Subject: Camera drone for our outdoor range

We sell hobby aircraft to families and beginners, and we want a ready-to-fly quadcopter camera drone with propeller guards. Buyers fly it over lawns and camp sites, in dry weather and full sun, at 0 to 35 °C. We plan for 50,000 a year.

It should send a live 1080p picture over 5 GHz Wi-Fi and record to a microSD card. The pilot aims the camera by hand before take-off, anywhere from level to 40 degrees down. At dusk he must be able to tell the nose from the tail.

Ready to fly, it may measure 600 x 600 mm over the guards and weigh 600 g with its battery. Our carrying case is 130 mm deep inside, and the drone must go in with nothing taken off. On the ground its belly must clear 80 mm of grass.

We want 10 minutes of hover on one charge, and full thrust of at least 1.8 times the weight. The battery must come out without tools. It has to suit our charger, which takes 7.4 V two-cell packs with an XT30 plug. A switch must cut the motors' supply while the battery is in.

Beginners hit things. A flat wall must meet the guards before the propellers, and a bump at walking pace, 1 m/s, should break nothing. In a clumsy landing one foot may take twice the craft's weight. Owners should be able to change a guard or a propeller with one small screwdriver.

Our factory is an injection moulder. Its tools can have two slides at most, and assembly is by hand with power screwdrivers. Motors, batteries and camera electronics are bought in.

# The design

**Rotors in a 600 mm square**

Mass comes first, because thrust, hover time and landing loads all follow from it. I set out with an allowance of 460 g, but shells, motors, guards, pack and leads add up to about 550 g. I size for 550 g, so each rotor hovers at 138 g, or 1.35 N.

Hover power falls as the propellers grow. With 25 mm between neighbouring discs and some 20 mm beyond them for a guard, the craft measures about twice the propeller's diameter plus 70 mm. A 265 mm propeller would fill the 600 mm square to its edge and ask nearly a fifth more torque of the motor. A 180 mm one adds a quarter to the power that goes into the air, and the 10 minutes are gone. I take 225 mm, with the rotors 250 mm apart across and 260 mm along.

The ideal power is 1.35 × √(1.35 / (2 × 1.2 × 0.040)) = 5.1 W a rotor. With the losses of blades, motors and controllers, and the video, I estimate 56 W for the craft. A 1.8 Ah pack at 7.4 V holds 13.3 Wh. Four fifths of that lasts 11.4 minutes.

A small brushed motor would need a gear stage to turn such a propeller, and its brushes wear. I choose a direct-drive brushless outrunner of size 2008, 960 rpm/V. It gives 0.01 N m an ampere, less 0.3 A of idling: 0.037 N m at 4 A, and 0.045 N m at 4.8 A. There its 0.33 ohm drops 1.6 V, which leaves 5.8 V × 960 = 5,600 rpm. I expect 280 g of lift from that, so 4 × 280 / 550 is just over 2.

At 4 A the winding loses 4² × 0.33 = 5.3 W. Each motor therefore stands under a cover with five windows, over a bowl with vents, and air passes right through.

Two rotors turn each way. Right-hand threads on the anticlockwise shafts and left-hand on the others make the nuts tighten in use. The drive flats differ too, 8.2 across by 5.8 against 7.4 by 6.6, so neither propeller goes down on the wrong shaft.

**Eighty millimetres below, 130 in the case**

From the nuts' tips to the lowest point of the battery door is 86 mm. Fixed legs that add 80 mm of clearance make 166 mm, which the case refuses. Legs that pull off get lost, and the case must take the craft whole. So the legs fold inward under the arms, each on a 2 mm pin 112 mm above the floor.

The foot stands 13 mm outboard of its pin, so weight presses the leg open. Twice 600 g on one foot is 12 N, or 0.16 N m about the pin. A skid is worse: 10 N outward at the foot makes 1.1 N m. The upper shell's slender tab, which covers the leg, is no stop for that. A horn on the leg bears on a bar between the hinge lugs instead, 6.7 mm above the pin, with about 170 N. Two beams lead this into the motor's columns.

Inward, a hooked leaf of spring steel holds the horn. It should let go at some 5 N at the foot, so a leg that catches folds before it breaks. O-rings squeezed beside the knuckle hold the folded leg by friction.

**Guards that meet the wall first**

A full ring round each propeller protects best, but it weighs most and puts more plastic between neighbouring discs. I use an arc of 87 degrees outboard of each rotor, on two spokes that pass about 8 mm under the blade tips. Against a flat wall in front or behind, the guard touches 19 mm before the disc; at the sides it is 23 mm. The craft measures 520 x 523 mm over them.

Glass-filled polypropylene keeps the long, thin arc stiff. Two spigots reach through the upper shell onto the lower shell's columns, and one screw from below enters each. The other twelve shell screws stay in when a guard is changed.

**Camera, pack and current**

A powered gimbal adds mass for an aim that is set before take-off. The camera housing turns on a pin with two O-rings for friction, from level to 45 degrees down. The video board makes 2 W. Its heat sink of 25 K/W stands in the open air under the keel, since inside the shell it would heat its own air. The memory card goes in beside it.

The pack, 34 x 74 x 16.5 mm, lies in a bay in the lower shell, behind a hinged door with a moulded latch. Its cells are rated 20C, or 36 A, which is ample for the 23 A of full throttle; a 25C pack of this size holds only 1.6 Ah. The XT30 socket hangs on a lead and is plugged outside the bay, where a hand can hold each half. The pair then snaps between two prongs, and a strain relief in the bay's roof keeps the pull off the board.

One central controller board would put all the switching heat in the waist and run twelve motor leads along the arms' full length. I put one controller in each arm, over slots in the keel. At full throttle on a freshly charged pack they draw 4 × 5.8 = 23 A, under the 25 A main fuse. The small slide switch can't carry that, so it works a MOSFET switch on the flight board. Lamps under the arms show green in front and red behind.

**What the moulding shop can make**

Sunlight rules out plain ABS, so the shells, covers and door are ASA. The upper shell is fed from inside and its sprue is drilled off, which leaves the top clean. The lower shell carries six hinges. Its two slides pierce the lugs of camera and door, which lie along x. The four leg hinges are skewed with the arms, at 29 degrees, and would need more slides; their lugs are drilled in a jig. Legs and propellers are PA6, which is tough. The leg springs are stamped.

Assembly builds up in the lower shell: lenses and switch cap, small boards, leg springs, motors, flight board, camera. All leads but the battery's are plugged before the covers and the upper shell go on. Then come guards, the screws from below, legs, door and propellers. The motor screws have a dry locking patch, because liquid thread lock cracks ASA.

**Against the brief**

- Size: met, 520 x 523 mm, and 520 x 536 mm once the guards are carried on.
- Case depth: met, 116 mm with the legs folded, from the nuts' tips to the ends of the upper shell's tabs.
- Ground clearance: met, 96 mm under the door's hinge.
- Mass: about 550 g by the sum of the pieces, and about 580 g with the longer guards. That is close to the 600 g, so it is to be weighed.
- Hover: 11.4 minutes by calculation with the guards as they are. With the 30 g that closes their gaps the craft draws 56 × (580 / 550)^1.5 = 61 W, for which four fifths of 13.3 Wh last 10.5 minutes. A 1.6 Ah pack is some 11 g lighter, but would then last only 9.6. The margin is thin, so it is to be tested.
- Full sun, 0 to 35 °C: the skin is ASA, and guards and propellers are of UV-stabilised grades. A cold pack gives less, and with a twentieth in hand the 10 minutes are likely missed at 0 °C. The pack must start warm, or a larger one be found within the 600 g. The hover time at 0 °C and the motors' heat at 35 °C are to be tested.
- Thrust: at 580 g about 1.9 times the weight by calculation, in bursts, and about 1.6 times once the current is cut back to 15 A; to be tested. The 1.9 leaves out the voltage that pack and leads lose at 19 A, which must be worked out first. I still have to ask whether 1.8 times in bursts alone is enough.
- Camera: 45 degrees of tilt, 1080p, 5 GHz and microSD: met.
- Nose and tail: lamps fitted; their range at dusk is to be tested.
- Battery and switch: met. The door opens by hand, the pack suits the charger, and the switch cuts all four drives.
- Wall before propellers: met, by 19 mm at the least.
- Guarding between the rotors: missed. A branch or a hand can reach the blades there.
- Bump at 1 m/s: to be tested, with the longer guards. As drawn, the arc's ends, 27 mm beyond the spokes, are the likely place to break.
- Landing on one foot: 12 N presses the leg onto its stop with only 0.16 / 0.0067 = 24 N, but an outward skid loads it far more; to be tested in a drop, with a thicker leg.
- Owner's repairs: met only with a screwdriver whose shank is thinner than 2.5 mm. It turns a guard's two screws, and its shank enters the cross hole of the propeller nut. One must be packed with each craft.
- Two slides a tool: met.
- 50,000 a year: not shown. Four leg hinges and two sprues a craft make 300,000 drillings, whose time is to be worked out, as are the tools' cavities.

I accept some weak spots, but not those that can hurt someone. A branch can still reach the blades between two guards. So can a child's hand, so the guards must be carried on until they close these gaps, with 1.2 m more arc and eight more spokes, about 30 g in all. Each arc must run some 185 mm further in front or behind, but 125 mm at the side, so the guard will come in two hands. How the new spokes join its half collar has to be worked out, and whether the arcs show in the level picture is to be checked. Fingers can still come in from above and below, so a printed label on the upper shell warns people to keep their hands away until the propellers stand still. An outward skid of 10 N puts about 36 MPa into the leg just above its step, not far from what damp PA6 bears, so the 3.4 mm strip there must be thickened before release. The leaf spring works near 1,100 MPa and needs very hard strip, whose temper has yet to be specified. The XT30 is rated for 15 A lasting, so full throttle is for short bursts. A beginner may hold it, and the main fuse lets 23 A pass, so the flight board measures the current and cuts it back to 15 A before the connector overheats; how soon is to be tested. On the ground in still air the heat sink runs 2 × 25 = 50 K above the air, so the video shouldn't be left on for long before take-off. On a 35 °C day that makes 85 °C beside the memory card, which burns a finger: eight bars, moulded on the lower shell, run under the fins and keep it off, and the video board's heat behind them is to be tested. Common memory cards bear no more than 85 °C, so while the motors stand, the video switches itself off when a sensor beside the card reads 75 °C. A broken leg needs its pin driven out, which is a workshop job.

The model below still has the open gaps between the guards and the thin strip in each leg. I won't release it until both are mended.

design.py (build123d, millimetres) builds the pieces and their assembly, and ends with product, the parts list, where each made piece names the folder of its shop programs. Its other words: bodies: what moves as one, the first standing still; joins: how the copies of a body hold; joints: a tree, each at 0 in the pose drawn; after: joints that move first; holds_by: the pair that keeps a setting, or hand, or load; lifted: off the floor for this move; flexible: thin and springy; stops: copies that meet at the end of a range; followers: pushed along until they touch; cables: drawn only; order: each copy with the way it comes from, and how far; show: about six seconds of the product at work; limbs: a latch, tab or flap that bends as part of its piece; yearly: how many are made in a year; spec: the ratings, loads, sizes and flows of such a product; drives: what moves each axis; balances: it walks, flies, swims or balances. Part 1 of 3:

FILE: design.py
"""Unonu camera quadcopter with propeller guards and folding legs. The camera looks along -y."""

from functools import cache
from itertools import accumulate
from math import acos, cos, degrees, dist, radians, sin, sqrt, tan

from build123d import *


# ---- Rotor pattern. Each pod has axes of its own: u outboard along the arm, v across it, z from the floor
ROTOR_X, ROTOR_Y, ARM_ANGLE = 125, 130, 29
CORNERS = [(-1, -1), (1, -1), (1, 1), (-1, 1)]  # rotors 1 and 3 turn anticlockwise, 2 and 4 clockwise
BLADE_ANGLES = [-41, 41, -38.5, 39.5]

# ---- Skin of the body
TOP_WALL, WALL, RIB = 1.4, 1.1, 0.9
TOP_Z, RIM_Z, TAB_Z = 140, 133, 67.3
NEST_Z, NEST_GAP, KEEL_Z = 134.2, 0.2, 125  # the lower shell's edge lies inside the upper shell's rim
FLOOR_Z, CEILING_Z = KEEL_Z + WALL, TOP_Z - TOP_WALL
SPRUE_Y, SPRUE_DRILL, SPRUE_PAD_D, SPRUE_PAD_H = 4, 6, 7.4, 1.3  # both shells are fed in the middle, and their sprues drilled off
LABEL, LABEL_AT = (52, 24, 0.2), (0, 90)  # the warning, on the flat top near the tail
# Right half of the rim: x, y, and the width over which the top rolls down to it
NOSE_EDGE = [(0, -118, 15), (28, -119.5, 15), (54, -123.5, 14), (76, -129, 12), (94, -136, 9)]
WAIST_EDGE = [(115, -104, 7), (102, -98.5, 11), (87, -91, 13), (70, -78, 15), (53.5, -57.5, 18), (42, -28, 20), (37, 4, 20), (37.5, 32, 20), (42, 57, 19),
              (53.5, 77, 17), (73, 91.5, 14), (98, 102, 11), (114, 105.5, 7)]
TAIL_EDGE = [(93, 138.5, 9), (74, 133.5, 12), (50, 129, 14), (26, 126.5, 15), (0, 125.5, 15)]
# Half a pod, from the tab inward: u, v of its widest line; u, v where the flat top ends; how far under the rim the widest line lies
POD_EDGE = [(41, 0, 21.5, 0, 22), (39.2, 5.2, 21.3, 2.6, 22), (34, 8.2, 20.6, 5.2, 19), (26, 11.5, 19, 8.6, 12), (17.5, 16, 14.8, 12.8, 4),
            (9.5, 20, 8, 17, 0), (0, 22, 0, 18.8, 0), (-9, 20.3, -8.5, 16.5, 0)]
SKIRT_DRAFT, TAB_LEAN = 0.7, 1.8
ARCH = [(11, RIM_Z), (21, 129), (28.5, 121.5), (33.3, 113.5), (35.3, 108)]  # u, z of the rim where it runs down into the tab
CUP = [(9, 116), (13.6, 118.1), (16.9, 122.3), (18, 127)]  # r, z of the bowl under each motor
BOWL_VENT, BOWL_VENT_R = (9.6, 4.4), 11.6
NOSE_CUT = [(25, NEST_Z), (32.8, 119)]  # u, z: the lower shell slopes away under the pod's shoulder
# The belly is narrower than the battery bay, and stands out before and behind it as hoods for the door's hinge and latch
BELLY_W, BELLY_FRONT, BELLY_REAR, BELLY_Z, BELLY_R, BELLY_EDGE, BELLY_DRAFT = 28, -50, 75.5, 103, 4, 2, 1.5

# ---- Screws: one thread-forming size holds shells, guards and the small boards
SCREW_D, SCREW_L, PILOT_D, CLEAR_D, HEAD_ROOM_D, BOSS_D, COLUMN_D = 2.2, 6.5, 1.7, 2.6, 4.7, 4.6, 6.9
HEAD_Z, SEAT_Z, SOCKET_H = 131.2, 132.5, 0.9
SHELL_SCREWS = [(side * x, y) for x, y in ((22, -105), (39, -62), (33, 64), (22, 112), (88, -110), (88, 110)) for side in (-1, 1)]
GUARD_SCREW_R, GUARD_SCREW_ANGLE = 20.5, 30

# ---- Hinges of legs, camera and door: a coiled spring pin, which grips in a hole of its nominal size; legs and camera have O-rings for friction
PIN_D, PIN_FREE, LUG_T, SIDE_PLAY = 2, 2.15, 2.5, 0.2  # a leg's pin is fast in its knuckle and turns in the lugs; the two long pins are fast in their lugs
RING_BORE, RING_CORD, RING_SEAT_D, RING_SEAT = 3, 1.5, 5.9, 1  # squeezed by a fifth; the seat's wall keeps it in place for fitting
LEG_PIN_L, WIDE_PIN_L = 14, 22

# ---- Legs. They stand 7 degrees past centre, along the tabs
HINGE_U, HINGE_Z, LUG_R, KNUCKLE_W, LEG_FOLD = 28.5, 112, 3.9, 8, 101.5
LEG_SPLAY, STRIP_T, SHOULDER_Z, STEP_Z = 3.5, 3.4, 107.6, 67
STEP_T, STEP_W, FOOT_T, FOOT_W = 11.5, 16, 6.4, 14.5
LEG_WALL, LEG_HOLLOW_Z, SPINE_W = 0.9, 1.5, 7  # the hollow runs on behind the tab as two grooves
HORN_U, STOP_T, STOP_ZS = HINGE_U - 1.5, 2.8, (117.5, 122.3)  # a horn on the knuckle bears on a bar between the lugs, and spares the tab
# The open leg clicks behind a hooked leaf spring, which the horn's crest must lift by 0.9 to fold: some 5 N at the foot
HORN_RAMP_Z, HORN_CREST, CREST_R = 119.9, (29.6, 121.6), 0.8
LEAF_T, LEAF_W, LEAF_Z, LEAF_TAIL_U, LEAF_SCREW_U, LEAF_HOLE_D, LEAF_CORNER = 0.7, 7.6, 123.1, 10.2, 13, 2.4, 0.5
LEAF_ROOT_U, LEAF_LIFT = 17.4, 5  # where it leaves its seat, and the degrees by which it can bend up from there
HOOK_U, HOOK_R, HOOK_ANGLE, HOOK_L = 27, 4 * LEAF_T, 70, 1.2  # the hook is drawn 0.1 into the horn, and so keeps it against the bar

# ---- Motor: size 2008, twelve teeth and fourteen magnets
MOTOR_Z, MOTOR_BASE_D, MOTOR_BASE_H, MOTOR_SCREW_L, MOTOR_WEB, MOTOR_CLEAR_D = 135, 24, 3.5, 5, 2, 2.4
MOTOR_HOLES = [(8, 45), (6, 135), (8, 225), (6, 315)]  # radius, angle: the standard M2 pattern of 12 and 16 mm
MOTOR_PLAY, NOTCH_W, KEY_U, KEY_H = 0.1, 4.6, -11, 0.8  # four webs centre the base, and a key in its leads' notch clocks it
STATOR_D, STATOR_H, STATOR_Z, TEETH, TUBE_D = 20, 8, 141.5, 12, 8
BELL_D, BELL_Z, BELL_TOP, MAGNETS, AIR_GAP = 25, 139.5, 153, 14, 0.25
AXLE_D, BEARING_D, BEARING_H, BEARING_ZS, CLIP_GROOVE_D = 3, 6, 2.5, (136.3, 147.5), 2.3
SHAFT_THREAD, SHAFT_PITCH, SHAFT_TOP = 5, 0.8, 174.5
DRIVES, DRIVE_H = {1: (8.2, 5.8), -1: (7.4, 6.6)}, 3  # by hand: diameter and width over the flats; neither propeller goes down on the other's shaft

# ---- Motor cover, propeller, nut
COVER_D, COVER_TOP, COVER_FOOT, COVER_WALL, COVER_DRAFT, COVER_FLANGE_D, COVER_HOLE_D, COVER_EYE_D = 32.5, 156.2, CEILING_Z - 1.2, 0.9, 1.5, 36, 33.9, 12
VENTS, VENT_RADII, VENT_ANGLE = 5, (8, 13.8), 54
HUB_D, HUB_Z, HUB_TOP, HUB_WALL, HUB_CORE_D = 18, 157.5, 168, 1.5, 10.4
# Blade: radius; y, z of the leading edge; y, z of the trailing edge; thickness
BLADE = [(4, 5.2, 164.6, -5.4, 160, 4.2), (8, 5.9, 164.9, -6.2, 159.6, 4), (12, 7, 165.4, -7.4, 159.2, 2.9), (20, 9.6, 165.5, -9.4, 158.1, 2.4), (30, 11.5, 165.3, -11, 157.2, 2.1),
         (42, 11.9, 165.1, -11.6, 156.9, 1.9), (55, 11.4, 164.9, -11.3, 157.3, 1.6), (68, 10.4, 164.7, -10.3, 158.2, 1.35), (80, 9.2, 164.5, -9, 159.3, 1.2),
         (91, 7.9, 164.3, -7.7, 160.5, 1.1), (100, 6.6, 164.1, -6.5, 161.4, 1), (106, 5.3, 163.9, -5.5, 161.9, 0.95), (109.5, 3.6, 163.7, -4.4, 162.2, 0.9),
         (111.5, 1.8, 163.4, -3.2, 162.5, 0.9), (112.5, 0, 163.2, -1.8, 162.8, 0.85)]
BLADE_LAND = 0.7  # at both edges, so that the mould fills
NUT_D, NUT_H, NUT_NECK, NUT_FLANK_R, NUT_TIP_R = 14, 15, (3.6, 12.4), 50, 3.8
NUT_BAND = 3  # a straight land for the lathe's jaws
TOMMY_D, TOMMY_Z = 2.5, 9.6
NUT_DRILL, NUT_DRILL_DEPTH, NUT_TAP_DEPTH = 4.2, 9.5, 8  # M5

# ---- Guard. Arc and spokes are struck from a point ARC_U along the arm
COLLAR_RADII, COLLAR_TOP, COLLAR_MID = (17.4, 21.2), 149.3, 145.2
ARC_U, ARC_R, ARC_Z, ARC_W, ARC_H, ARC_SPAN = -7, 139.5, 163.2, 3.6, 5, 87
FIN_L, FIN_H, FIN_T, SPOKE_ANGLE = 72, 4, 2.3, 32.5
# Arc and collar are cored from below, but not where spokes and spigots join them: from, to, in degrees
CORE_W, CORE_ROOF, ARC_CORES, COLLAR_CORES = 1.4, 1.2, [(-42.5, -35.5), (-29.5, 29.5), (35.5, 42.5)], [(-86, -60), (-20, 20), (60, 86)]
# Spoke: radius, height of its middle, width, depth
SPOKE = [(24.6, COLLAR_MID, 12, 6.2), (27.5, COLLAR_MID, 8, 5.5), (32, COLLAR_MID, 5.2, 4.8), (40, 145, 4.2, 4.5), (58, 144.2, 4, 4.3), (76, 144.4, 4, 4.1), (92, 145.9, 3.9, 3.9),
         (107, 148.8, 3.8, 3.9), (119, 152.4, 3.7, 3.9), (128, 156.6, 3.7, 4), (133, 160, 4.4, 4.1), (135.7, 162, 6.2, 4.1), (137.6, 163, 9.5, 4), (139, ARC_Z, 13, 3.8)]

# ---- Camera: y, z of its pivot; the other sizes are measured from there
TILT_Y, TILT_Z, TILT = -91, 115.5, 45
CAMERA_W, CAMERA_H, CAMERA_NOSE, CAMERA_WALL, CAMERA_DRAFT, CAMERA_EDGE, OPENING = 17.6, 17, -17.5, 1.2, 1.5, 1.6, 12.6
PANE_W, PANE_H, PANE_T, PANE_R, PANE_Y = 14.4, 13.6, 1, 1, -16.05
BARREL_D, HOLDER, SENSOR_BOARD, NECK_YS, RIBBON_W = 7, 8.5, 12, (-12, -10.6), 6  # M7 lens barrel
CAMERA_PINS, CAMERA_PIN_D, GLUE_GAP = [(3.8, -4), (-7, -6)], 1.3, 0.05

# ---- Arm lights
LENS_U, LENS_D, LENS_Z, LENS_WALL, LENS_FLANGE_D = -22.7, 8, 117.5, 1, 10.4
LIGHT_SIZE, LIGHT_SCREW_X, LIGHT_SOCKET_X = (-4.6, 12.6, 11), 9, -1.2  # x from the lamp, inboard

# ---- Battery bay and door
BAY_W, BAY_FRONT, BAY_REAR, BAY_H, BAY_WALL, BAY_DRAFT, LEDGE = 36, -36, 66, 18, WALL, 0.6, 1.4
DOOR_T, DOOR_PLAY, DOOR_PIVOT, DOOR_KNUCKLE_R, DOOR_KNUCKLE_T, DOOR_OPEN = 1.3, 0.25, (BAY_FRONT - 4.6, BELLY_Z - 2.3), 2.1, 3.5, 170
DOOR_HEEL, DOOR_RIB_L, DOOR_VENTS = 10, 100, [(x, y) for x in (-12, -2, 2, 12) for y in (-27, 19, 33, 47)]
BAY_Z, BAY_TOP, DOOR_PARTING = BELLY_Z + DOOR_T, BELLY_Z + DOOR_T + BAY_H, BELLY_Z + DOOR_T - 0.3
LATCH_W, LATCH_T, LATCH_Y, LATCH_SPAN, LATCH_R, LATCH_TOP, BARB, BARB_W = 16, 1.4, BAY_REAR - 1.8, 6.2, 2.2, 118, 1.2, 9  # some 5 N on the tab frees it
ROOF_WINDOWS = [(-15.5, 15.5, -29.5, -2), (-15.5, 15.5, 10, 35), (-2, 15.5, 44.5, 53)]  # air passes from the door's vents over the pack and into the body
BATTERY, BATTERY_Y = (34, 74, 16.5), 2
PAD, PAD_R, PAD_Y, PAD_SEAT = (26, 30, 2.5), 1.5, -4, 0.2  # the battery squeezes the pad by a third
# The XT30U battery connector hangs on a lead, and is plugged outside the bay; the pair then snaps between two prongs, over the door
XT30_AT, XT30_PITCH, XT30_SIZE, XT30_CORNER = (-3, 59.2, 110.6), 5, (5.2, 10.2), 1.2  # the socket's mouth
XT30_SOCKET, XT30_NOSE, XT30_BODY, XT30_CUPS = 10, 6, 4, 3
PRONG_XS, PRONG_T, PRONG_BARB, PLUG_REST_XS = (-2, 3), 1.2, 0.6, (-6, 6.4)
PACK_LEAD_D, PACK_BEND, INLET_XS = 2.2, 6.6, {"plus": -9.3, "minus": -13.9}
RELIEF_AT, RELIEF_NECK, RELIEF_HEAD, RELIEF_Z = (-11.6, 46), (11, 6), (4, 3.2), 120  # the lead's strain relief in the bay's roof; the head's reach and height
INLET_Y = RELIEF_AT[1] + RELIEF_HEAD[0] + PACK_BEND
ELBOW_Y, ELBOW_Z, ELBOW_ANGLE = 44.6, 118.4, 80  # where the leads stand upright, and how far they then bend inside the strain relief

# ---- Boards
DECK_Z, BOARD_T = 132.4, 0.8  # controllers, lights and switch stand on posts of one height
DECK_TOP, BOARD_R = DECK_Z + BOARD_T, 1
FLIGHT_W, FLIGHT_YS, FLIGHT_Z, FLIGHT_T = 46, (-10, 69), 130.3, 0.8
FLIGHT_SCREWS = [(x, y) for x in (-15.5, 15.5) for y in (4, 40)]
SMALL_SCREW_D, SMALL_SCREW_L, SMALL_PILOT_D = 1.7, 6, 1.35
GROMMET_D, GROMMET_NECK_D, GROMMET_BORE, GROMMET_LIP = 7, 5, 3.6, 1.3
FEED_X, SIGNAL_X, POWER_PITCH = 17.4, 8.6, 2  # sockets for the controllers, along the front and rear edges; supply and motor plugs are Molex Pico-Lock 2.0
RADIO_AT, BAROMETER_AT, BAROMETER_PAD = (-20, 19), (14, 24), (10, 10, 8)  # the pad hangs from the upper shell, and its dry face lies on the sensor
ESC_SIZE, ESC_X, ESC_YS, ESC_ANGLE = (-27.6, 26.4, 22), 49, {-1: -96, 1: 101.5}, 28  # inboard end, outboard end, width
ESC_SCREWS, ESC_REST_X = [(-3.6, -7.9), (-24.4, 8)], 21
ESC_FEED_Y, ESC_SIGNAL_Y, ESC_MOTOR_Y, ESC_LIGHT = -5.7, 2.4, -1, (-17.3, 7.6)
# The video board lies in a blister under the keel: its heat sink stands in the open air, and its memory card is pushed in from the side
VIDEO_SIZE, VIDEO_Y, VIDEO_Z, VIDEO_T, VIDEO_SCREWS = (34, 24), -65.5, 123.6, 1, [(-14, -9), (14, -9)]
CARD_SOCKET, CARD_SLOT, SHIELD_H = (-17, -3, -5.5, 9), 13, 2  # push-push, for a microSD card 11 wide
BLISTER_W, BLISTER_FRONT, BLISTER_Z = 37.6, -79.5, 120.3
SINK_W, SINK_H, SINK_BASE, SINK_FINS, SINK_FIN_T = 20, 6, 1, 7, 0.8
GRILLE_XS, GRILLE_REACH, GRILLE_ZS = [3.4 * k - 11.9 for k in range(8)], 12.5, (112.6, 114.4)  # bars that keep fingers off the hot fins
COMB_X, COMB_Y, COMB_Z, FEED_D = 15, -33, 132.5, 1.8
AERIAL_D, AERIAL_L, AERIAL_X = 3.4, 24, 12
SWITCH_Y, SWITCH_TRAVEL, SWITCH_SCREWS, SWITCH_BODY, LEVER = 97, 3, 19, (11, 5.8, 4), 2
KNOB, CAP_PLATE = (5, 4), (11, 6.8)


def slope(angle):
    return tan(radians(angle))


def polar(r, angle):
    return r * cos(radians(angle)), r * sin(radians(angle))


def outward(sx, sy, angle):
    """The heading of an arm that leaves the x axis by that angle."""
    return 90 - sx * 90 + sx * sy * angle


POD_PLACES = [Pos(sx * ROTOR_X, sy * ROTOR_Y) * Rot(0, 0, outward(sx, sy, ARM_ANGLE)) for sx, sy in CORNERS]
ROTOR_PLACES = [Pos(sx * ROTOR_X, sy * ROTOR_Y) * Rot(0, 0, angle) for (sx, sy), angle in zip(CORNERS, BLADE_ANGLES)]
ESC_PLACES = [Pos(sx * ESC_X, ESC_YS[sy]) * Rot(0, 0, outward(sx, sy, ESC_ANGLE)) for sx, sy in CORNERS]
AERIAL_PLACES = [Pos(x, y, z) * Rot(90, 0, 0) for x, y, z in ((-AERIAL_X, BLISTER_FRONT, 129.5), (AERIAL_X, BLISTER_FRONT, 129.5), (-24, -12, 129.8))]  # two for video, one for the radio link
GUARD_SCREWS = [polar(GUARD_SCREW_R, side * GUARD_SCREW_ANGLE) for side in (-1, 1)]
COLUMN_PLACES = [Pos(*at) for at in SHELL_SCREWS] + [pod * Pos(*at) for pod in POD_PLACES for at in GUARD_SCREWS]
POST_PLACES = ([esc * Pos(*at) for esc in ESC_PLACES for at in ESC_SCREWS] + [pod * Pos(LENS_U - LIGHT_SCREW_X, 0) for pod in POD_PLACES]
               + [Pos(side * SWITCH_SCREWS / 2, SWITCH_Y) for side in (-1, 1)])
VIDEO_POSTS = [Pos(x, VIDEO_Y + y) for x, y in VIDEO_SCREWS]
BOARD_SCREW_PLACES = [place * Pos(0, 0, DECK_TOP) for place in POST_PLACES] + [place * Pos(0, 0, VIDEO_Z + VIDEO_T) for place in VIDEO_POSTS]
PILOT_DEPTH, ROOF_Z = SCREW_L + 0.55, BAY_TOP + BAY_WALL
FLIGHT_HEAD_Z = FLIGHT_Z + FLIGHT_T + GROMMET_LIP
WIDE_FORK = CAMERA_W + 2 * SIDE_PLAY
LEG_FORK = KNUCKLE_W + 2 * SIDE_PLAY
KNUCKLE_XS = [side * (CAMERA_W - DOOR_KNUCKLE_T) / 2 for side in (-1, 1)]
CATCH_Y, CATCH_Z = LATCH_Y + LATCH_SPAN + 0.1, BELLY_Z + WALL  # the edge of the belly's skin that the latch hooks over


# ---------------------------------------------------------------- shapes that many pieces use

def post(d, z0, z1, draft=0.5):
    """A round boss or core pin from its root at z0 to its tip at z1, d across at the tip."""
    root, high = Plane((0, 0, z0), z_dir=(0, 0, z1 - z0)), abs(z1 - z0)
    return Solid.make_cone(d / 2 + high * slope(draft), d / 2, high, root) if draft else Solid.make_cylinder(d / 2, high, root)


def block(x0, x1, y0, y1, z0, z1, draft=0.0, r=0.0):
    """A box that has its size at z0 and narrows toward z1, with corners of radius r."""
    with BuildPart() as box:
        with BuildSketch(Plane(((x0 + x1) / 2, (y0 + y1) / 2, z0), x_dir=(1, 0, 0), z_dir=(0, 0, z1 - z0))):
            RectangleRounded(x1 - x0, y1 - y0, r) if r else Rectangle(x1 - x0, y1 - y0)
        extrude(amount=abs(z1 - z0), taper=draft)
    return box.part


def rib(x0, x1, y0, y1, root, tip):
    """A drafted rib that has its size at the tip."""
    more = abs(tip - root) * slope(0.5)
    return block(x0 - more, x1 + more, y0 - more, y1 + more, root, tip, 0.5)


def slab(t, z, root):
    """A wall about the plane y = 0, t thick at height z and drafted so that it grows toward the root; a negative root makes it grow downward."""
    with BuildPart() as wall:
        with BuildSketch(Plane.YZ):
            low, high = (t / 2 + root * way * 30 * slope(0.5) for way in (-1, 1))
            Polygon((-low, z - 30), (low, z - 30), (high, z + 30), (-high, z + 30), align=None)
        extrude(amount=60, both=True)
    return wall.part


def turned(*outline):
    """A body of revolution about z, from its r, z outline."""
    with BuildPart() as body:
        with BuildSketch(Plane.XZ):
            Polygon(*outline, align=None)
        revolve(axis=Axis.Z)
    return body.part


def evenly(rows, count):
    """Rows at even steps, on curves that pass through the given ones and never overshoot them."""
    steps = [dist(a, b) for a, b in zip(rows, rows[1:])]
    rates = [[(v - u) / h for u, v in zip(a, b)] for a, b, h in zip(rows, rows[1:], steps)]
    slopes = [rates[0], *([2 * p * q / (p + q) if p * q > 0 else 0 for p, q in zip(a, b)] for a, b in zip(rates, rates[1:])), rates[-1]]
    found = []
    for i in range(count):
        s, k = i * sum(steps) / (count - 1), 0
        while k < len(steps) - 1 and s > steps[k]:
            s, k = s - steps[k], k + 1
        t, h = s / steps[k], steps[k]
        found.append([(1 + 2 * t) * (1 - t) ** 2 * a + t * (1 - t) ** 2 * h * p + t * t * (3 - 2 * t) * b + t * t * (t - 1) * h * q
                      for a, b, p, q in zip(rows[k], rows[k + 1], slopes[k], slopes[k + 1])])
    return found


# ---------------------------------------------------------------- skin of the body

@cache
def stations():
    """Round the whole rim: its point, where the flat top ends, the drop of the widest line, the outward normal, the lean of the skirt, the lower shell's tuck."""
    def pod(place):
        rows = [(u, -v, tu, -tv, drop) for u, v, tu, tv, drop in POD_EDGE[::-1]] + POD_EDGE[1:]
        along = (place * Pos(1, 0)).position - place.position
        return [((place * Pos(u, v)).position, (place * Pos(tu, tv)).position, drop, along * drop / POD_EDGE[0][4]) for u, v, tu, tv, drop in rows]

    edge = lambda rows: [(Vector(x, y), roll, 0, Vector()) for x, y, roll in rows]
    flip = lambda p: Vector(-p.X, p.Y) if isinstance(p, Vector) else p
    right = edge(NOSE_EDGE) + pod(POD_PLACES[1]) + edge(WAIST_EDGE) + pod(POD_PLACES[2]) + edge(TAIL_EDGE)
    ring = right + [tuple(map(flip, row)) for row in right[-2:0:-1]]
    found = []
    for k, (rim, top, drop, along) in enumerate(ring):
        way = (rim - ring[k - 1][0]).normalized() + (ring[(k + 1) % len(ring)][0] - rim).normalized()
        out = Vector(way.Y, -way.X).normalized()
        top, tuck = (top, 4.6 - drop / 15) if isinstance(top, Vector) else (rim - out * top, top - 1.5)
        found.append((rim, top, drop, out, out * slope(SKIRT_DRAFT) + along * slope(TAB_LEAN), tuck))
    return found


def level(points, z):
    """A closed curve at height z through one point for each station."""
    rim = [station[0] for station in stations()]
    run = [0.0, *accumulate((b - a).length for a, b in zip(rim, rim[1:] + rim[:1]))]
    return Wire([Edge.make_spline([Vector(p.X, p.Y, z) for p in points], periodic=True, parameters=run)])


def crown(z, inset):
    """The upper shell's outline at height z, inset by a wall: a quarter ellipse from the flat top to the widest line, then a drafted skirt."""
    points = []
    for rim, top, drop, out, lean, _ in stations():
        t = min((TOP_Z - inset - z + 0.04) / (TOP_Z - RIM_Z + drop - inset), 1)
        points.append(top + (rim - out * inset + lean * (RIM_Z - z) - top) * sqrt(1 - (1 - t) ** 2))
    return points


@cache
def upper_form(inset=0.0):
    """The white shell's outside, or with a wall as inset its inside, carried down to below the tabs."""
    depths = (0, 0.2, 0.6, 1.2, 2.1, 3.3, 4.9, 7, 9.5, 12.5, 16, 20, *range(24, 77, 4))
    return Solid.make_loft([level(crown(TOP_Z - inset - d, inset), TOP_Z - inset - d) for d in depths])


@cache
def lower_form(inset=0.0):
    """The lower shell's shallow pan: a flat keel that sweeps up into the upper shell's rim."""
    high, wires = NEST_Z - KEEL_Z - inset, []
    for share in (0, 0.04, 0.11, 0.21, 0.34, 0.5, 0.67, 0.84, 1, 1.16 + inset / 20):
        full = (1 - (1 - min(share + 0.005, 1)) ** 1.7) ** (1 / 1.7)
        points = [edge - out * (tuck - (tuck - inset) * full + (1 - share) * high * slope(1))
                  for edge, (_, _, _, out, _, tuck) in zip(crown(NEST_Z, TOP_WALL + NEST_GAP), stations())]
        wires.append(level(points, KEEL_Z + inset + share * high))
    return Solid.make_loft(wires)


def stop_u(z):
    """The plane in which a leg lies against its tab."""
    return ARCH[-1][0] + (ARCH[-1][1] - z) * slope(LEG_SPLAY)


# ---------------------------------------------------------------- upper shell

@cache
def under_rim():
    """All that lies under the upper shell's edge: level at the rim, arching down to the four tabs."""
    with BuildPart() as tab:
        with BuildSketch(Plane.XZ):
            with BuildLine():
                Spline(*ARCH)
                Polyline(ARCH[-1], (stop_u(TAB_Z), TAB_Z), (52, TAB_Z), (58, RIM_Z + 1), (ARCH[0][0] - 4, RIM_Z + 1), ARCH[0])
            make_face()
        extrude(amount=40, both=True)
        add(block(-10, 70, -28, 28, RIM_Z + 2, TAB_Z - 2, 5), mode=Mode.INTERSECT)
    with BuildPart() as under:
        add(block(-210, 210, -200, 200, RIM_Z, 30))
        with Locations(*POD_PLACES):
            add(tab.part, mode=Mode.SUBTRACT)
    return under.part


@cache
def upper_room():
    # The room under the upper shell, round its bosses
    with BuildPart() as room:
        add(upper_form(TOP_WALL))
        add(under_rim())
        with Locations(*SHELL_SCREWS):
            add(turned((0, SEAT_Z), (BOSS_D / 2 - 0.3, SEAT_Z), (BOSS_D / 2, SEAT_Z + 0.3), (BOSS_D / 2 + 0.06, CEILING_Z - 0.2), (BOSS_D / 2 + 0.7, CEILING_Z + 0.5), (0, CEILING_Z + 0.5)), mode=Mode.SUBTRACT)
            add(post(PILOT_D, SEAT_Z - 1, CEILING_Z + 0.25, 0))
        add(Pos(0, SPRUE_Y) * post(SPRUE_PAD_D, CEILING_Z + 0.3, CEILING_Z - SPRUE_PAD_H, 10), mode=Mode.SUBTRACT)
    return room.part


def upper_holes():
    """A hole for each motor cover, and two for the spigots of each guard."""
    holes = [post(COVER_HOLE_D, CEILING_Z - 3, TOP_Z + 1)] + [Pos(*at) * post(BOSS_D + 0.4, CEILING_Z - 4, TOP_Z + 1) for at in GUARD_SCREWS]
    return [pod * hole for pod in POD_PLACES for hole in holes]


def make_upper_shell():
    with BuildPart() as shell:
        add(upper_form())
        add(upper_room(), mode=Mode.SUBTRACT)
        add(upper_holes(), mode=Mode.SUBTRACT)
        with Locations((0, SPRUE_Y, CEILING_Z - SPRUE_PAD_H - 0.2)):  # the drill's point
            add(turned((0, -1), (SPRUE_DRILL / 2, -1), (SPRUE_DRILL / 2, 0), (0, SPRUE_DRILL / 2 * slope(31))), mode=Mode.SUBTRACT)
    return shell.part


# ---------------------------------------------------------------- lower shell

def cup(inset):
    """The bowl under a motor, carried up past the shell's edge."""
    rows = [(r - inset * sin(radians(a)), z + inset * cos(radians(a))) for (r, z), a in zip(CUP, (0, 38, 65, 87))]
    with BuildPart() as bowl:
        with BuildSketch(Plane.XZ):
            with BuildLine():
                Spline(*rows, tangents=[(1, 0), polar(1, 87)])
                Polyline(rows[-1], (rows[-1][0] + 0.5, TOP_Z + 1), (0, TOP_Z + 1), (0, rows[0][1]), rows[0])
            make_face()
        revolve(axis=Axis.Z)
    return bowl.part


def belly(inset):
    with BuildPart() as hull:
        add(block(inset - BELLY_W / 2, BELLY_W / 2 - inset, BELLY_FRONT + inset, BELLY_REAR - inset, KEEL_Z + 0.6 + inset, BELLY_Z + inset, BELLY_DRAFT, BELLY_R - inset))
        fillet(hull.edges().group_by(Axis.Z)[0], BELLY_EDGE - inset)
    return hull.part


def bay_block(more, z0, z1, draft):
    """The battery bay's outline, larger by so much all round, from z0 to z1."""
    return block(-BAY_W / 2 - more, BAY_W / 2 + more, BAY_FRONT - more, BAY_REAR + more, z0, z1, draft, 1.2 + more)


def blister(inset):
    # The video board's tray under the keel, which runs back into the belly
    with BuildPart() as tray:
        add(block(inset - BLISTER_W / 2, BLISTER_W / 2 - inset, BLISTER_FRONT + inset, BELLY_FRONT + 7 - inset, KEEL_Z + 0.5 + inset, BLISTER_Z + inset, 3, 3 - inset))
        fillet(tray.edges().group_by(Axis.Z)[0], 1.5 - inset)
    return tray.part


def fork(x, z, r, flanks, gap):
    """Two lugs about the plane y = 0, round at x, z, whose flanks run up to the shell through the given points."""
    with BuildPart() as lugs:
        with BuildSketch(Plane.XZ):
            with BuildLine():
                Polyline((x + r, z), *flanks, (x - r, z))
                ThreePointArc((x - r, z), (x, z - r), (x + r, z))
            make_face()
        extrude(amount=gap, both=True)
        add(slab(gap + 2 * LUG_T, z, 1), mode=Mode.INTERSECT)
        add(slab(gap, z, -1), mode=Mode.SUBTRACT)
        add(block(x - 2 * r, x + 2 * r, -gap / 2 - 0.5, gap / 2 + 0.5, z - r - 0.1, z - r + 1, 30), mode=Mode.SUBTRACT)  # lead-in
    return lugs.part


@cache
def lower_outside():
    with BuildPart() as skin:
        add(lower_form())
        add([belly(0), blister(0), bay_block(BAY_WALL, BAY_Z, KEEL_Z + 0.8, -BAY_DRAFT)])
        with Locations(*VIDEO_POSTS):
            add(post(BOSS_D - 0.6, BLISTER_Z + 0.5, VIDEO_Z + VIDEO_T - PILOT_DEPTH - 1, 2))
        with Locations(*POD_PLACES):
            add(cup(0))
            add(fork(HINGE_U, HINGE_Z, LUG_R, [(HINGE_U + LUG_R + 0.4, NEST_Z - 1), (14, NEST_Z - 1), (15.5, KEEL_Z - 2.5), (20, KEEL_Z - 3.8), (HINGE_U - LUG_R - 0.3, HINGE_Z + 4.5)], LEG_FORK))
            add(rib(HORN_U - STOP_T, HORN_U - 0.03, -LEG_FORK / 2 - 1, LEG_FORK / 2 + 1, NEST_Z - 2, STOP_ZS[0]))  # stops the leg, and keeps the rings from spreading the lugs
        with Locations(Pos(0, TILT_Y) * Rot(0, 0, 90)):
            add(fork(0, TILT_Z, LUG_R, [(5.5, KEEL_Z + 0.5), (-5, KEEL_Z + 0.5)], WIDE_FORK))
        with Locations(Pos(0, DOOR_PIVOT[0]) * Rot(0, 0, 90)):
            add(fork(0, DOOR_PIVOT[1], 2.5, [(2.6, BELLY_Z + 0.5), (-2.9, BELLY_Z + 0.5)], WIDE_FORK))
        add([rib(x - 0.9, x + 0.9, DOOR_PIVOT[0] - DOOR_HEEL - 1, BELLY_FRONT + 6, KEEL_Z + 0.5, BELLY_Z) for x in KNUCKLE_XS])  # the open door's heels bear on these
        add(rib(-3, 3, TILT_Y - 12, TILT_Y - 11, KEEL_Z + 0.5, TILT_Z + CAMERA_H / 2))  # the camera rests level against this
        add([rib(x - WALL / 2, x + WALL / 2, VIDEO_Y - GRILLE_REACH, VIDEO_Y + GRILLE_REACH, BLISTER_Z + 0.5, GRILLE_ZS[0]) for x in GRILLE_XS])  # the window's recess frees them from the fins
        add(rib(GRILLE_XS[0], GRILLE_XS[-1], VIDEO_Y - WALL / 2, VIDEO_Y + WALL / 2, BLISTER_Z + 0.5, GRILLE_ZS[0] + 0.3))  # ties the bars in the middle
    return skin.part


@cache
def over_edge():
    """All that lies over the lower shell's edge: level, sloping down at the four noses, notched for the guards' spigots, and open down to the bar that stops each leg."""
    (u0, z0), (u1, z1) = NOSE_CUT
    with BuildPart() as nose:
        with BuildSketch(Plane.XZ):
            Polygon((u0 - (u1 - u0) / (z0 - z1), z0 + 1), (u1, z1), (u1 + 6, z1), (u1 + 8, z0 + 1), align=None)
        extrude(amount=20, both=True)
        add(block(0, 60, -15, 15, z0 + 2, z1 - 1, 5), mode=Mode.INTERSECT)
        add(block(HORN_U - STOP_T - 0.3, u1 + 1, -LEG_FORK / 2 - 0.1, LEG_FORK / 2 + 0.1, STOP_ZS[1], z0 + 0.5, -3))
    with BuildPart() as over:
        add(block(-200, 200, -190, 190, NEST_Z, NEST_Z + 34))
        with Locations(*POD_PLACES):
            add([nose.part, *[Pos(u + 0.9, v * 1.13) * post(BOSS_D, NEST_Z + 0.4, SEAT_Z, 5) for u, v in GUARD_SCREWS]])
    return over.part


def motor_seat():
    # Four hollow columns that carry the motor, each tied to the bowl by a web whose horn centres the motor inside and carries the cover outside
    bore, rim, pilot = COVER_D / 2 - COVER_WALL + 0.3, COVER_FLANGE_D / 2 - 0.1, MOTOR_BASE_D / 2 + MOTOR_PLAY
    with BuildPart() as seat:
        for k, (r, angle) in enumerate(MOTOR_HOLES):
            key = CEILING_Z - 0.4 if k == 0 else COVER_FOOT  # the first horn enters the cover's key slot
            with BuildPart(mode=Mode.PRIVATE) as web:
                with BuildSketch(Plane.XZ):
                    Polygon((r, CUP[0][1] + 0.7), (10, CUP[0][1] + 0.7), (13, 118.5), (16.6, 123), (rim + 0.4, 128), (rim, key), (bore, key), (bore - 0.05, CEILING_Z + 0.4), (bore - 0.6, CEILING_Z + 1),
                            (pilot + 1.4, CEILING_Z + 1), (pilot + 0.02, MOTOR_Z + 2), (pilot - 0.02, RIM_Z), (r, RIM_Z), align=None)
                extrude(amount=2, both=True)
                add(slab(RIB, CEILING_Z, -1), mode=Mode.INTERSECT)
            add(web.part, rotation=(0, 0, angle))
            with Locations(polar(r, angle)):
                add(post(COLUMN_D - 0.6, CUP[0][1] + 0.5, MOTOR_Z))
        with Locations(*[(0, side * (LEG_FORK / 2 + LUG_T + 0.1)) for side in (-1, 1)]):  # beams that lead the leg's moment from its lugs into the columns
            add(rib(4.5, NOSE_CUT[0][0] - 0.6, -RIB / 2, RIB / 2, CUP[0][1] + 0.6, NEST_Z - 0.2))
        add(rib(KEY_U - RIB / 2, KEY_U + RIB / 2, MOTOR_PLAY - NOTCH_W / 2, NOTCH_W / 2 - MOTOR_PLAY, CUP[0][1] + 0.6, MOTOR_Z + KEY_H))  # the motor's key, and its buttress
        add(rib(KEY_U - 2, KEY_U, -RIB / 2, RIB / 2, CUP[0][1] + 0.7, RIM_Z))
        top = LEAF_Z + PILOT_DEPTH
        with Locations((LEAF_SCREW_U, 0)):  # the leg spring's boss, hung from the beams and the bowl
            add([post(BOSS_D, LEAF_Z - 1, top), rib(-RIB / 2, RIB / 2, -LEG_FORK / 2 - LUG_T, LEG_FORK / 2 + LUG_T, CUP[0][1] + 0.6, top - 0.5), rib(0, 7, -RIB / 2, RIB / 2, LEAF_Z - 1, top - 1)])
    return seat.part


def aerial_clip():
    # Two forks that an antenna's sleeve lies in, about its axis z with y upward
    with BuildPart() as clip:
        with BuildSketch(Plane.XY.offset(3.35), Plane.XY.offset(AERIAL_L - 4.65)):
            Polygon((-3, -4), (3, -4), (2.7, 1.6), (-2.7, 1.6), align=None)
            Circle(AERIAL_D / 2 + 0.03, mode=Mode.SUBTRACT)
            Polygon((-AERIAL_D / 2 - 0.03, 0), (AERIAL_D / 2 + 0.03, 0), (AERIAL_D / 2 + 0.2, 2), (-AERIAL_D / 2 - 0.2, 2), align=None, mode=Mode.SUBTRACT)
        extrude(amount=1.3)
    return clip.part


def comb(side):
    # A rib on the bay's roof, whose slot holds the long supply leads of a front controller
    half = (POWER_PITCH + FEED_D) / 2
    with BuildPart() as holder:
        with Locations((side * COMB_X, COMB_Y)):
            add(rib(-half - 1.5, half + 1.5, -RIB / 2, RIB / 2, ROOF_Z - 0.5, COMB_Z + 2))
            add(rib(-half, half, -2, 2, COMB_Z + 3, COMB_Z - FEED_D / 2), mode=Mode.SUBTRACT)
    return holder.part


def plug_clip():
    # Under the bay's roof: two rests for the battery's connector, and the body of two prongs with their lead-in
    (_, y, z), (w, l), (x0, x1) = XT30_AT, XT30_SIZE, PRONG_XS
    tip, barb = z - l / 2 - 1, w / 2 - PRONG_BARB
    with BuildPart() as clip:
        for level_z, wider, thicker in ((BAY_TOP + 0.5, 1.1, 0.4), (tip, 0, 0.15)):  # the sides lean by 3 degrees, where the mould's halves shut on each other
            with BuildSketch(Plane(((x0 + x1) / 2, y, level_z))):
                Rectangle(x1 - x0 + 2 * wider, w + 2 * (PRONG_T + thicker))
        loft(ruled=True)
        with Locations((0, y)):
            add([rib(x - RIB / 2, x + RIB / 2, -w / 2, w / 2, BAY_TOP + 0.5, z + l / 2 + 0.1) for x in PLUG_REST_XS])
        with BuildSketch(Plane.YZ.offset(x0 - 2)):
            with Locations((y, tip)):
                Polygon((-barb - 1, -0.1), (barb + 1, -0.1), (barb, 1.3), (barb, 1.5), (-barb, 1.5), (-barb, 1.3), align=None)
        extrude(amount=x1 - x0 + 4, mode=Mode.SUBTRACT)
    return clip.part


def between_prongs():
    # A window in the roof, and under it the room between the prongs, down to their barbs, which catch the connector's cut corners
    (_, y, z), (w, l), (x0, x1) = XT30_AT, XT30_SIZE, PRONG_XS
    side, barb, corner = w / 2 + 0.05, w / 2 - PRONG_BARB, z - l / 2 + XT30_CORNER - 0.1
    with BuildPart() as gap:
        with BuildSketch(Plane.YZ.offset(x0 - 1.3)):
            half = [(barb - 0.15, corner - PRONG_BARB - 0.2), (side, corner), (side + 0.16, ROOF_Z + 0.3)]
            Polygon(*[(y + v, h) for v, h in half], *[(y - v, h) for v, h in half[::-1]], align=None)
        extrude(amount=x1 - x0 + 2.6)
    return gap.part


@cache
def lower_room():
    # The room inside and over the lower shell, round the battery bay, columns, posts and ribs
    with BuildPart() as room:
        add(lower_form(WALL))
        add([belly(WALL), blister(WALL), bay_block(0.1, FLOOR_Z + 0.7, ROOF_Z - 0.4, 3)])
        with Locations(*POD_PLACES):
            add(cup(WALL))
        with Locations(*COLUMN_PLACES):
            add(post(COLUMN_D, KEEL_Z + 0.5, SEAT_Z + SOCKET_H), mode=Mode.SUBTRACT)
            add(post(BOSS_D + 0.25, NEST_Z + 0.3, SEAT_Z, 5))
        add(over_edge())
        add([bay_block(BAY_WALL, BELLY_Z + 0.5, ROOF_Z, BAY_DRAFT), bay_block(BAY_WALL + LEDGE, BELLY_Z + 0.6, BAY_Z + WALL, 2)], mode=Mode.SUBTRACT)  # the bay, and the band behind the door's ledge
        add([block(*window, ROOF_Z + 0.3, BAY_TOP - 0.3, 3, 3) for window in ROOF_WINDOWS] + [between_prongs()])
        with Locations(*POD_PLACES):
            add(motor_seat(), mode=Mode.SUBTRACT)
            with Locations(*[(LENS_U - 7, side * (LIGHT_SIZE[2] / 2 + 0.65)) for side in (-1, 1)]):  # cheeks that keep the light board from turning
                add(rib(-1.5, 1.5, -0.45, 0.45, KEEL_Z + 0.7, DECK_TOP), mode=Mode.SUBTRACT)
        with Locations(*POST_PLACES):
            add(post(BOSS_D, KEEL_Z + 0.5, DECK_Z), mode=Mode.SUBTRACT)
            add(post(PILOT_D, DECK_Z + 1, DECK_TOP - PILOT_DEPTH, 0))
        with Locations(*ESC_PLACES):  # a rest under the motor's socket
            add(rib(ESC_REST_X - RIB / 2, ESC_REST_X + RIB / 2, -4, 4, KEEL_Z + 0.7, DECK_Z), mode=Mode.SUBTRACT)
        with Locations(*VIDEO_POSTS):  # the video board's posts, and a rest behind each
            add([post(BOSS_D, BLISTER_Z + 0.5, VIDEO_Z), rib(-1.5, 1.5, 19.4, 19.4 + RIB, BLISTER_Z + 0.5, VIDEO_Z)], mode=Mode.SUBTRACT)
            add(post(PILOT_D, VIDEO_Z + 1, VIDEO_Z + VIDEO_T - PILOT_DEPTH, 0))
        with Locations(*FLIGHT_SCREWS):
            seat = FLIGHT_Z - GROMMET_LIP
            add(turned((0, ROOF_Z - 0.5), (BOSS_D / 2 + 0.35, ROOF_Z - 0.5), (BOSS_D / 2 + 0.3, seat), (GROMMET_BORE / 2, seat), (GROMMET_BORE / 2 - 0.04, FLIGHT_HEAD_Z), (0, FLIGHT_HEAD_Z)), mode=Mode.SUBTRACT)
            add(post(SMALL_PILOT_D - 0.07, FLIGHT_HEAD_Z + 1, FLIGHT_HEAD_Z - SMALL_SCREW_L - 0.8))
        with Locations(*AERIAL_PLACES):
            add(aerial_clip(), mode=Mode.SUBTRACT)
        add([comb(side) for side in (-1, 1)], mode=Mode.SUBTRACT)
        for x, y in (SHELL_SCREWS[1], SHELL_SCREWS[7]):  # cross ribs between the columns at nose and tail
            add(rib(-x, x, y - 0.45, y + 0.45, KEEL_Z + 0.7, HEAD_Z - 0.5), mode=Mode.SUBTRACT)
        for k in (0, 23, 25, 26, 27, 29, 52):  # gussets under the edge
            rim, _, _, out, _, _ = stations()[k]
            with Locations(*[Plane((side * rim.X, rim.Y, 0), x_dir=(side * out.X, out.Y, 0)).location for side in (-1, 1)]):
                add(rib(-8, -2.4, -0.45, 0.45, KEEL_Z + 0.7, RIM_Z), mode=Mode.SUBTRACT)
    return room.part


@cache
def lower_recesses():
    # What is sunk into the lower shell from below: bay, screw wells, vents and windows
    (x, y), (neck_w, neck_l), (card_x, _, card_front, card_rear) = RELIEF_AT, RELIEF_NECK, CARD_SOCKET
    with BuildPart() as bay:
        add([bay_block(0, BELLY_Z, BAY_TOP, BAY_DRAFT), bay_block(LEDGE, BELLY_Z - 0.1, BAY_Z, 1)])
        add(block(-LATCH_W / 2 - 0.9, LATCH_W / 2 + 0.9, BAY_REAR - 4, CATCH_Y + 0.1, BELLY_Z - 0.5, LATCH_TOP + 1.2, 3))
        add(block(x - neck_w / 2 - 0.15, x + neck_w / 2 + 0.15, y - neck_l / 2 - 0.15, y + neck_l / 2 + 0.15, BAY_TOP - 1, ROOF_Z + 0.5, 3, 1))  # the connector passes through on its lead
        stop = BATTERY_Y + BATTERY[1] / 2 + 0.6  # the pack's leads leave under the shorter of its two stops
        add([rib(x0, x1, stop, stop + 1, BAY_TOP + 0.5, z) for x0, x1, z in ((-BAY_W, -13.5, BAY_TOP - 6), (13.5, BAY_W, BAY_Z + 4))], mode=Mode.SUBTRACT)
        add(plug_clip(), mode=Mode.SUBTRACT)
    well = lambda d, hole, z0, z1, z2: turned((0, z0), (d / 2 + (z1 - z0) * slope(0.5), z0), (d / 2, z1), (hole / 2, z1), (hole / 2 - 0.03, z2), (0, z2))
    through = lambda w, l, r: block(-w / 2, w / 2, -l / 2, l / 2, KEEL_Z - 0.4, FLOOR_Z + 0.6, 1, r)
    found = [bay.part, Pos(0, SWITCH_Y) * through(KNOB[0] + SWITCH_TRAVEL + 1, KNOB[1] + 0.7, 1), Pos(0, TILT_Y + 0.3) * through(RIBBON_W + 2, 5.4, 1)]
    window, card, low = SINK_W / 2 + 0.4, VIDEO_Y + (card_front + card_rear) / 2, CUP[0][1] - 0.5
    found += [Pos(0, VIDEO_Y) * block(-window, window, -window, window, BLISTER_Z + WALL + 0.4, GRILLE_ZS[1], 1, 0.5),  # moulded from above, down to the bars
              block(card_x - 4, card_x + 1, card - CARD_SLOT / 2, card + CARD_SLOT / 2, BLISTER_Z - 0.5, VIDEO_Z + 0.1, 3)]
    found += [place * Rot(0, 0, 180) * well(HEAD_ROOM_D, CLEAR_D, KEEL_Z - 4, HEAD_Z, SEAT_Z + 0.4) for place in COLUMN_PLACES]
    found += [esc * Pos(x, 0) * through(2, 9, 0.9) for esc in ESC_PLACES for x in (-14, -10, 2, 6, 10, 14)]
    with BuildPart() as under_pod:
        with Locations(*[polar(*at) for at in MOTOR_HOLES]):  # screw wells with a lead-in
            add([well(HEAD_ROOM_D - 0.4, MOTOR_CLEAR_D, low, MOTOR_Z - MOTOR_WEB, MOTOR_Z + 0.4), post(HEAD_ROOM_D - 0.4, low, low + 1.4, 25)])
        add(post(3.6, low, low + WALL + 1))  # the motor's cooling air passes through the bowl
        with Locations(*[(0, side * BOWL_VENT_R) for side in (-1, 1)]):
            add(block(-BOWL_VENT[0] / 2, BOWL_VENT[0] / 2, -BOWL_VENT[1] / 2, BOWL_VENT[1] / 2, low, low + 6, 3, 1.8))
        with Locations(*[(KEY_U - 0.5, side * 5.1) for side in (-1, 1)]):
            add(post(3, low, low + 6, 3))
        add(block(LEAF_TAIL_U - 0.3, CUP[-1][0], -LEAF_W / 2 - 0.15, LEAF_W / 2 + 0.15, LEAF_Z + LEAF_T, low, -3))  # the leg spring's seat, and its pilot hole
        add(Pos(LEAF_SCREW_U, 0) * post(PILOT_D, LEAF_Z, LEAF_Z + PILOT_DEPTH + 0.3, 0))
        add(Pos(LENS_U, 0) * post(LENS_D + 0.25, KEEL_Z - 0.4, FLOOR_Z + 0.5))
    found += [pod * solid for pod in POD_PLACES for solid in under_pod.solids()]
    return found


def pin_places():
    """The middle of each hinge pin, z along it: four legs, the camera, the door."""
    return [pod * Pos(HINGE_U, 0, HINGE_Z) * Rot(90, 0, 0) for pod in POD_PLACES] + [Pos(0, y, z) * Rot(0, 90, 0) for y, z in ((TILT_Y, TILT_Z), DOOR_PIVOT)]


def make_lower_shell():
    with BuildPart() as shell:
        add(lower_outside())
        add(lower_room(), mode=Mode.SUBTRACT)
        add(lower_recesses(), mode=Mode.SUBTRACT)
        with Locations(*pin_places()[:4]):
            Cylinder(PIN_FREE / 2, LEG_PIN_L + 4, mode=Mode.SUBTRACT)
        with Locations(*pin_places()[4:]):
            Cylinder(PIN_D / 2, WIDE_PIN_L + 4, mode=Mode.SUBTRACT)
        with Locations((0, SPRUE_Y, BAY_TOP)):
            Cylinder(SPRUE_DRILL / 2, 4 * BAY_WALL, mode=Mode.SUBTRACT)
    return shell.part


# ---------------------------------------------------------------- leg

def leg_section(z, inner=0.0, wall=0.0):
    """The leg across at height z, or its hollow behind those walls: a nearly flat inner face and a rounded back."""
    t, w = (foot + (step - foot) * z / STEP_Z for foot, step in ((FOOT_T, STEP_T), (FOOT_W, STEP_W)))
    u0, u1, v = stop_u(z) - STRIP_T + inner, stop_u(z) - STRIP_T + t - wall, w / 2 - wall
    with BuildSketch(Plane.XY.offset(z)) as cut:
        Polygon((u0, 0), (u0 + 0.2, -v), (u1 - 0.4, 0.3 - v), (u1, 0), (u1 - 0.4, v - 0.3), (u0 + 0.2, v), align=None)
        fillet([p for p in cut.vertices() if abs(p.Y) > 1 and p.X > u1 - 0.5], (u1 - u0) * 0.42)
        fillet([p for p in cut.vertices() if abs(p.Y) > 1 and p.X < u0 + 0.21], 0.8)
    return cut.sketch

@cache
def leg_relief():
    """What is left free over the leg's step, where the tab lies round the leg's spine, and the hollow under it."""
    with BuildPart() as free:
        with BuildSketch(Plane.XZ):
            Polygon((stop_u(STEP_Z), STEP_Z), (54, STEP_Z), (58, TOP_Z), (stop_u(TOP_Z), TOP_Z), align=None)
        extrude(amount=14, both=True)
        add(block(HINGE_U, stop_u(STEP_Z) + 0.1, -SPINE_W / 2 - 0.3, SPINE_W / 2 + 0.3, STEP_Z - 1, TOP_Z + 1, 0.55), mode=Mode.SUBTRACT)
        loft([leg_section(LEG_HOLLOW_Z, LEG_WALL, LEG_WALL), leg_section(STEP_Z + 0.5, STRIP_T + 0.3, LEG_WALL)], ruled=True)
        with BuildPart() as grooves:
            loft([leg_section(z, LEG_WALL + 0.1, LEG_WALL + 0.1) for z in (LEG_HOLLOW_Z + 10, SHOULDER_Z + 1)], ruled=True)
            add(rib(HINGE_U, 50, -KNUCKLE_W / 2 - 0.15, KNUCKLE_W / 2 + 0.15, 0, SHOULDER_Z + 2), mode=Mode.SUBTRACT)
    return free.part


def make_leg():
    crest_u, crest_z = HORN_CREST
    with BuildPart() as leg:
        loft([leg_section(0), leg_section(SHOULDER_Z)], ruled=True)
        with BuildSketch(Plane.YZ):  # sole and shoulders fall away from the middle
            Polygon((0, 0.01), (10, 0.3), (10, SHOULDER_Z - 0.4), (0, SHOULDER_Z - 0.01), (-10, SHOULDER_Z - 0.4), (-10, 0.3), align=None)
        extrude(amount=70, mode=Mode.INTERSECT)
        with BuildSketch(Plane.XZ) as knuckle:
            with Locations((HINGE_U, HINGE_Z)):
                Circle(LUG_R - 0.05)
            Polygon((HINGE_U - 0.5, HINGE_Z - 3.6), (HINGE_U + 4.5, SHOULDER_Z - 3), (HINGE_U + 10, SHOULDER_Z - 3), (HINGE_U + 10, HINGE_Z - 3),
                    (crest_u + (crest_z - HINGE_Z - 3) / slope(HOOK_ANGLE), HINGE_Z + 3), HORN_CREST, (HORN_U, HORN_RAMP_Z), (HORN_U, HINGE_Z), align=None)
            fillet(knuckle.vertices().sort_by(Axis.Y)[-1], CREST_R)
        extrude(knuckle.sketch, amount=KNUCKLE_W / 2, both=True, taper=0.7)
        add(leg_relief(), mode=Mode.SUBTRACT)
        with Locations(*[Pos(HINGE_U, 0, HINGE_Z) * Rot(turn, 0, 0) for turn in (90, -90)]):
            add(post(RING_SEAT_D, KNUCKLE_W, KNUCKLE_W / 2 - RING_SEAT), mode=Mode.SUBTRACT)
            add(post(PIN_D, KNUCKLE_W, 0, 0), mode=Mode.SUBTRACT)
        with Locations(*[Pos(HINGE_U + 5.5, 0, HINGE_Z - 2.7) * Rot(turn, 0, 0) for turn in (90, -90)]):  # the neck is cored from both sides
            add(post(2.6, KNUCKLE_W, 0.8), mode=Mode.SUBTRACT)
    return leg.part


def make_leg_spring():
    # A leaf of spring strip, screwed up under the bowl, whose hook lies on the horn's outer flank
    middle = LEAF_Z + LEAF_T / 2
    with BuildPart() as leaf:
        with BuildSketch(Plane.XZ):
            with BuildLine():
                Line((LEAF_TAIL_U, middle), (HOOK_U, middle))
                hook = JernArc((HOOK_U, middle), (1, 0), HOOK_R + LEAF_T / 2, -HOOK_ANGLE)
                PolarLine(hook @ 1, HOOK_L, -HOOK_ANGLE)
            trace(line_width=LEAF_T)
        extrude(amount=LEAF_W / 2, both=True)
        fillet([edge for edge in leaf.edges() if abs(edge.length - LEAF_T) < 0.01 and not LEAF_TAIL_U + 1 < edge.center().X < (hook @ 1).X + 0.1], LEAF_CORNER)
        with Locations((LEAF_SCREW_U, 0, middle)):
            Cylinder(LEAF_HOLE_D / 2, 2 * LEAF_T, mode=Mode.SUBTRACT)
    return leaf.part


# ---------------------------------------------------------------- motor cover, propellers, nut, guard

def make_motor_cover():
    r, (r0, r1) = COVER_D / 2, VENT_RADII
    grow = lambda z: (COVER_TOP - z) * slope(COVER_DRAFT)
    with BuildPart() as cover:
        with BuildSketch(Plane.XZ) as wall:
            Polygon((COVER_EYE_D / 2, COVER_TOP), (COVER_EYE_D / 2, COVER_TOP - COVER_WALL), (r - COVER_WALL, COVER_TOP - COVER_WALL), (r - COVER_WALL + grow(COVER_FOOT), COVER_FOOT),
                    (COVER_FLANGE_D / 2, COVER_FOOT), (COVER_FLANGE_D / 2, CEILING_Z), (r + grow(CEILING_Z), CEILING_Z), (r, COVER_TOP), align=None)
            fillet(wall.vertices().sort_by_distance((r, COVER_TOP))[0], 1.1)
            fillet(wall.vertices().sort_by_distance((r - COVER_WALL, COVER_TOP - COVER_WALL))[0], 0.4)
        revolve(axis=Axis.Z)
        with BuildSketch(Plane.XY.offset(COVER_TOP + 1), mode=Mode.PRIVATE) as vent:
            Circle(r1)
            Circle(r0, mode=Mode.SUBTRACT)
            Polygon((0, 0), polar(2 * r1, -VENT_ANGLE / 2), polar(2 * r1, VENT_ANGLE / 2), align=None, mode=Mode.INTERSECT)
            fillet(vent.vertices().filter_by(lambda p: abs(p.Y) > 1), 0.8)
        window = extrude(vent.sketch, amount=-COVER_WALL - 2, mode=Mode.PRIVATE)
        with PolarLocations(0, VENTS, 180):
            add(window, mode=Mode.SUBTRACT)
        with Locations(Rot(0, 0, MOTOR_HOLES[0][1])):  # key slot
            add(block(r - 3, r + 3, -0.65, 0.65, COVER_FOOT - 1, CEILING_Z - 0.3), mode=Mode.SUBTRACT)
    return cover.part


def aerofoil(x, y1, z1, y0, z0, thick, hand):
    """A blade's section: a full back and a nearly flat face, with a land at both edges."""
    shape = [(0, 0), (0.05, 0.45), (0.15, 0.82), (0.33, 1), (0.55, 0.86), (0.78, 0.5), (1, 0)]
    side = lambda sign, share: [Vector(x, hand * (y1 + (y0 - y1) * s), z1 + (z0 - z1) * s + sign * (BLADE_LAND / 2 + share * (thick - BLADE_LAND) * f)) for s, f in shape]
    back, face, run = side(1, 0.85), side(-1, 0.15), [s for s, _ in shape]
    return Wire([Edge.make_spline(back, parameters=run), Edge.make_line(back[-1], face[-1]), Edge.make_spline(face, parameters=run), Edge.make_line(face[0], back[0])])


def propeller(hand):
    """Two blades, 225 across, on a cored hub; hand 1 turns anticlockwise seen from above."""
    r, roof, (drive_d, flats) = HUB_D / 2, HUB_TOP - 1.8, DRIVES[hand]
    with BuildPart() as hollow:
        add(turned((HUB_CORE_D / 2 - 0.08, HUB_Z - 1), (r - HUB_WALL + 0.08, HUB_Z - 1), (r - HUB_WALL - 0.05, roof), (HUB_CORE_D / 2 + 0.05, roof)))
        with PolarLocations(0, 2, 0, 180):
            add(slab(1, HUB_Z, 1), mode=Mode.SUBTRACT)
    with BuildPart() as prop:
        with BuildSketch(Plane.XZ) as hub:
            Polygon((0, HUB_Z), (r - 0.1, HUB_Z), (r, (HUB_Z + HUB_TOP) / 2), (r - 0.1, HUB_TOP), (0, HUB_TOP), align=None)
            fillet(hub.vertices().sort_by_distance((r, HUB_TOP))[0], 1)
        revolve(axis=Axis.Z)
        with PolarLocations(0, 2):
            add(Solid.make_loft([aerofoil(*row, hand) for row in evenly(BLADE, 36)]))
        add(hollow.part, mode=Mode.SUBTRACT)
        add(post(SHAFT_THREAD + 0.1, HUB_Z, HUB_TOP + 0.5), mode=Mode.SUBTRACT)
        with BuildSketch(Plane.XY.offset(HUB_Z)):  # socket for the shaft's two flats
            Circle(drive_d / 2 + 0.15)
            Rectangle(HUB_D, flats + 0.25, mode=Mode.INTERSECT)
        extrude(amount=DRIVE_H + 0.3, taper=0.7, mode=Mode.SUBTRACT)
    return prop.part


def make_propeller_a():
    return propeller(1)


def make_propeller_b():
    return propeller(-1)


def make_nut():
    """A bullet nut, M5 right or left hand, tightened by a pin through its cross hole."""
    r, mouth = NUT_DRILL / 2, SHAFT_THREAD / 2
    with BuildPart() as nut:
        with BuildSketch(Plane.XZ):
            with BuildLine():
                Polyline((0, NUT_H), (0, NUT_DRILL_DEPTH + r * slope(20)), (r, NUT_DRILL_DEPTH), (r, NUT_TAP_DEPTH), (mouth, NUT_TAP_DEPTH), (mouth, 0.3), (mouth + 0.3, 0),
                         (NUT_D / 2 - 0.2, 0), (NUT_D / 2, 0.2), (NUT_D / 2, NUT_BAND))
                RadiusArc((NUT_D / 2, NUT_BAND), NUT_NECK, -NUT_FLANK_R)
                RadiusArc(NUT_NECK, (0, NUT_H), -NUT_TIP_R)
            make_face()
        revolve(axis=Axis.Z)
        with Locations(Pos(0, 0, TOMMY_Z) * Rot(90, 0, 0)):
            Cylinder(TOMMY_D / 2, NUT_D, mode=Mode.SUBTRACT)
    return nut.part


def oval(x, z, w, h):
    """A full oval across a spoke, drafted both ways from its widest line."""
    shape = ((1, 0), (0.9, 0.55), (0.56, 0.91), (0, 1), (-0.56, 0.91), (-0.9, 0.55), (-1, 0))
    half = lambda way: Edge.make_spline([Vector(x, way * w / 2 * a, z + way * h / 2 * b) for a, b in shape], [Vector(0, -0.02 * w, end * h / 3.6) * way for end in (1, -1)],
                                        parameters=list(range(7)), scale=False)
    return Wire([half(1), half(-1)])


def along_arc(section, span):
    """A section carried along the guard's arc."""
    return Solid.make_loft([Rot(0, 0, span * (k / 16 - 0.5)) * Pos(ARC_R, 0) * Rot(0, 0, 90) * section for k in range(17)])
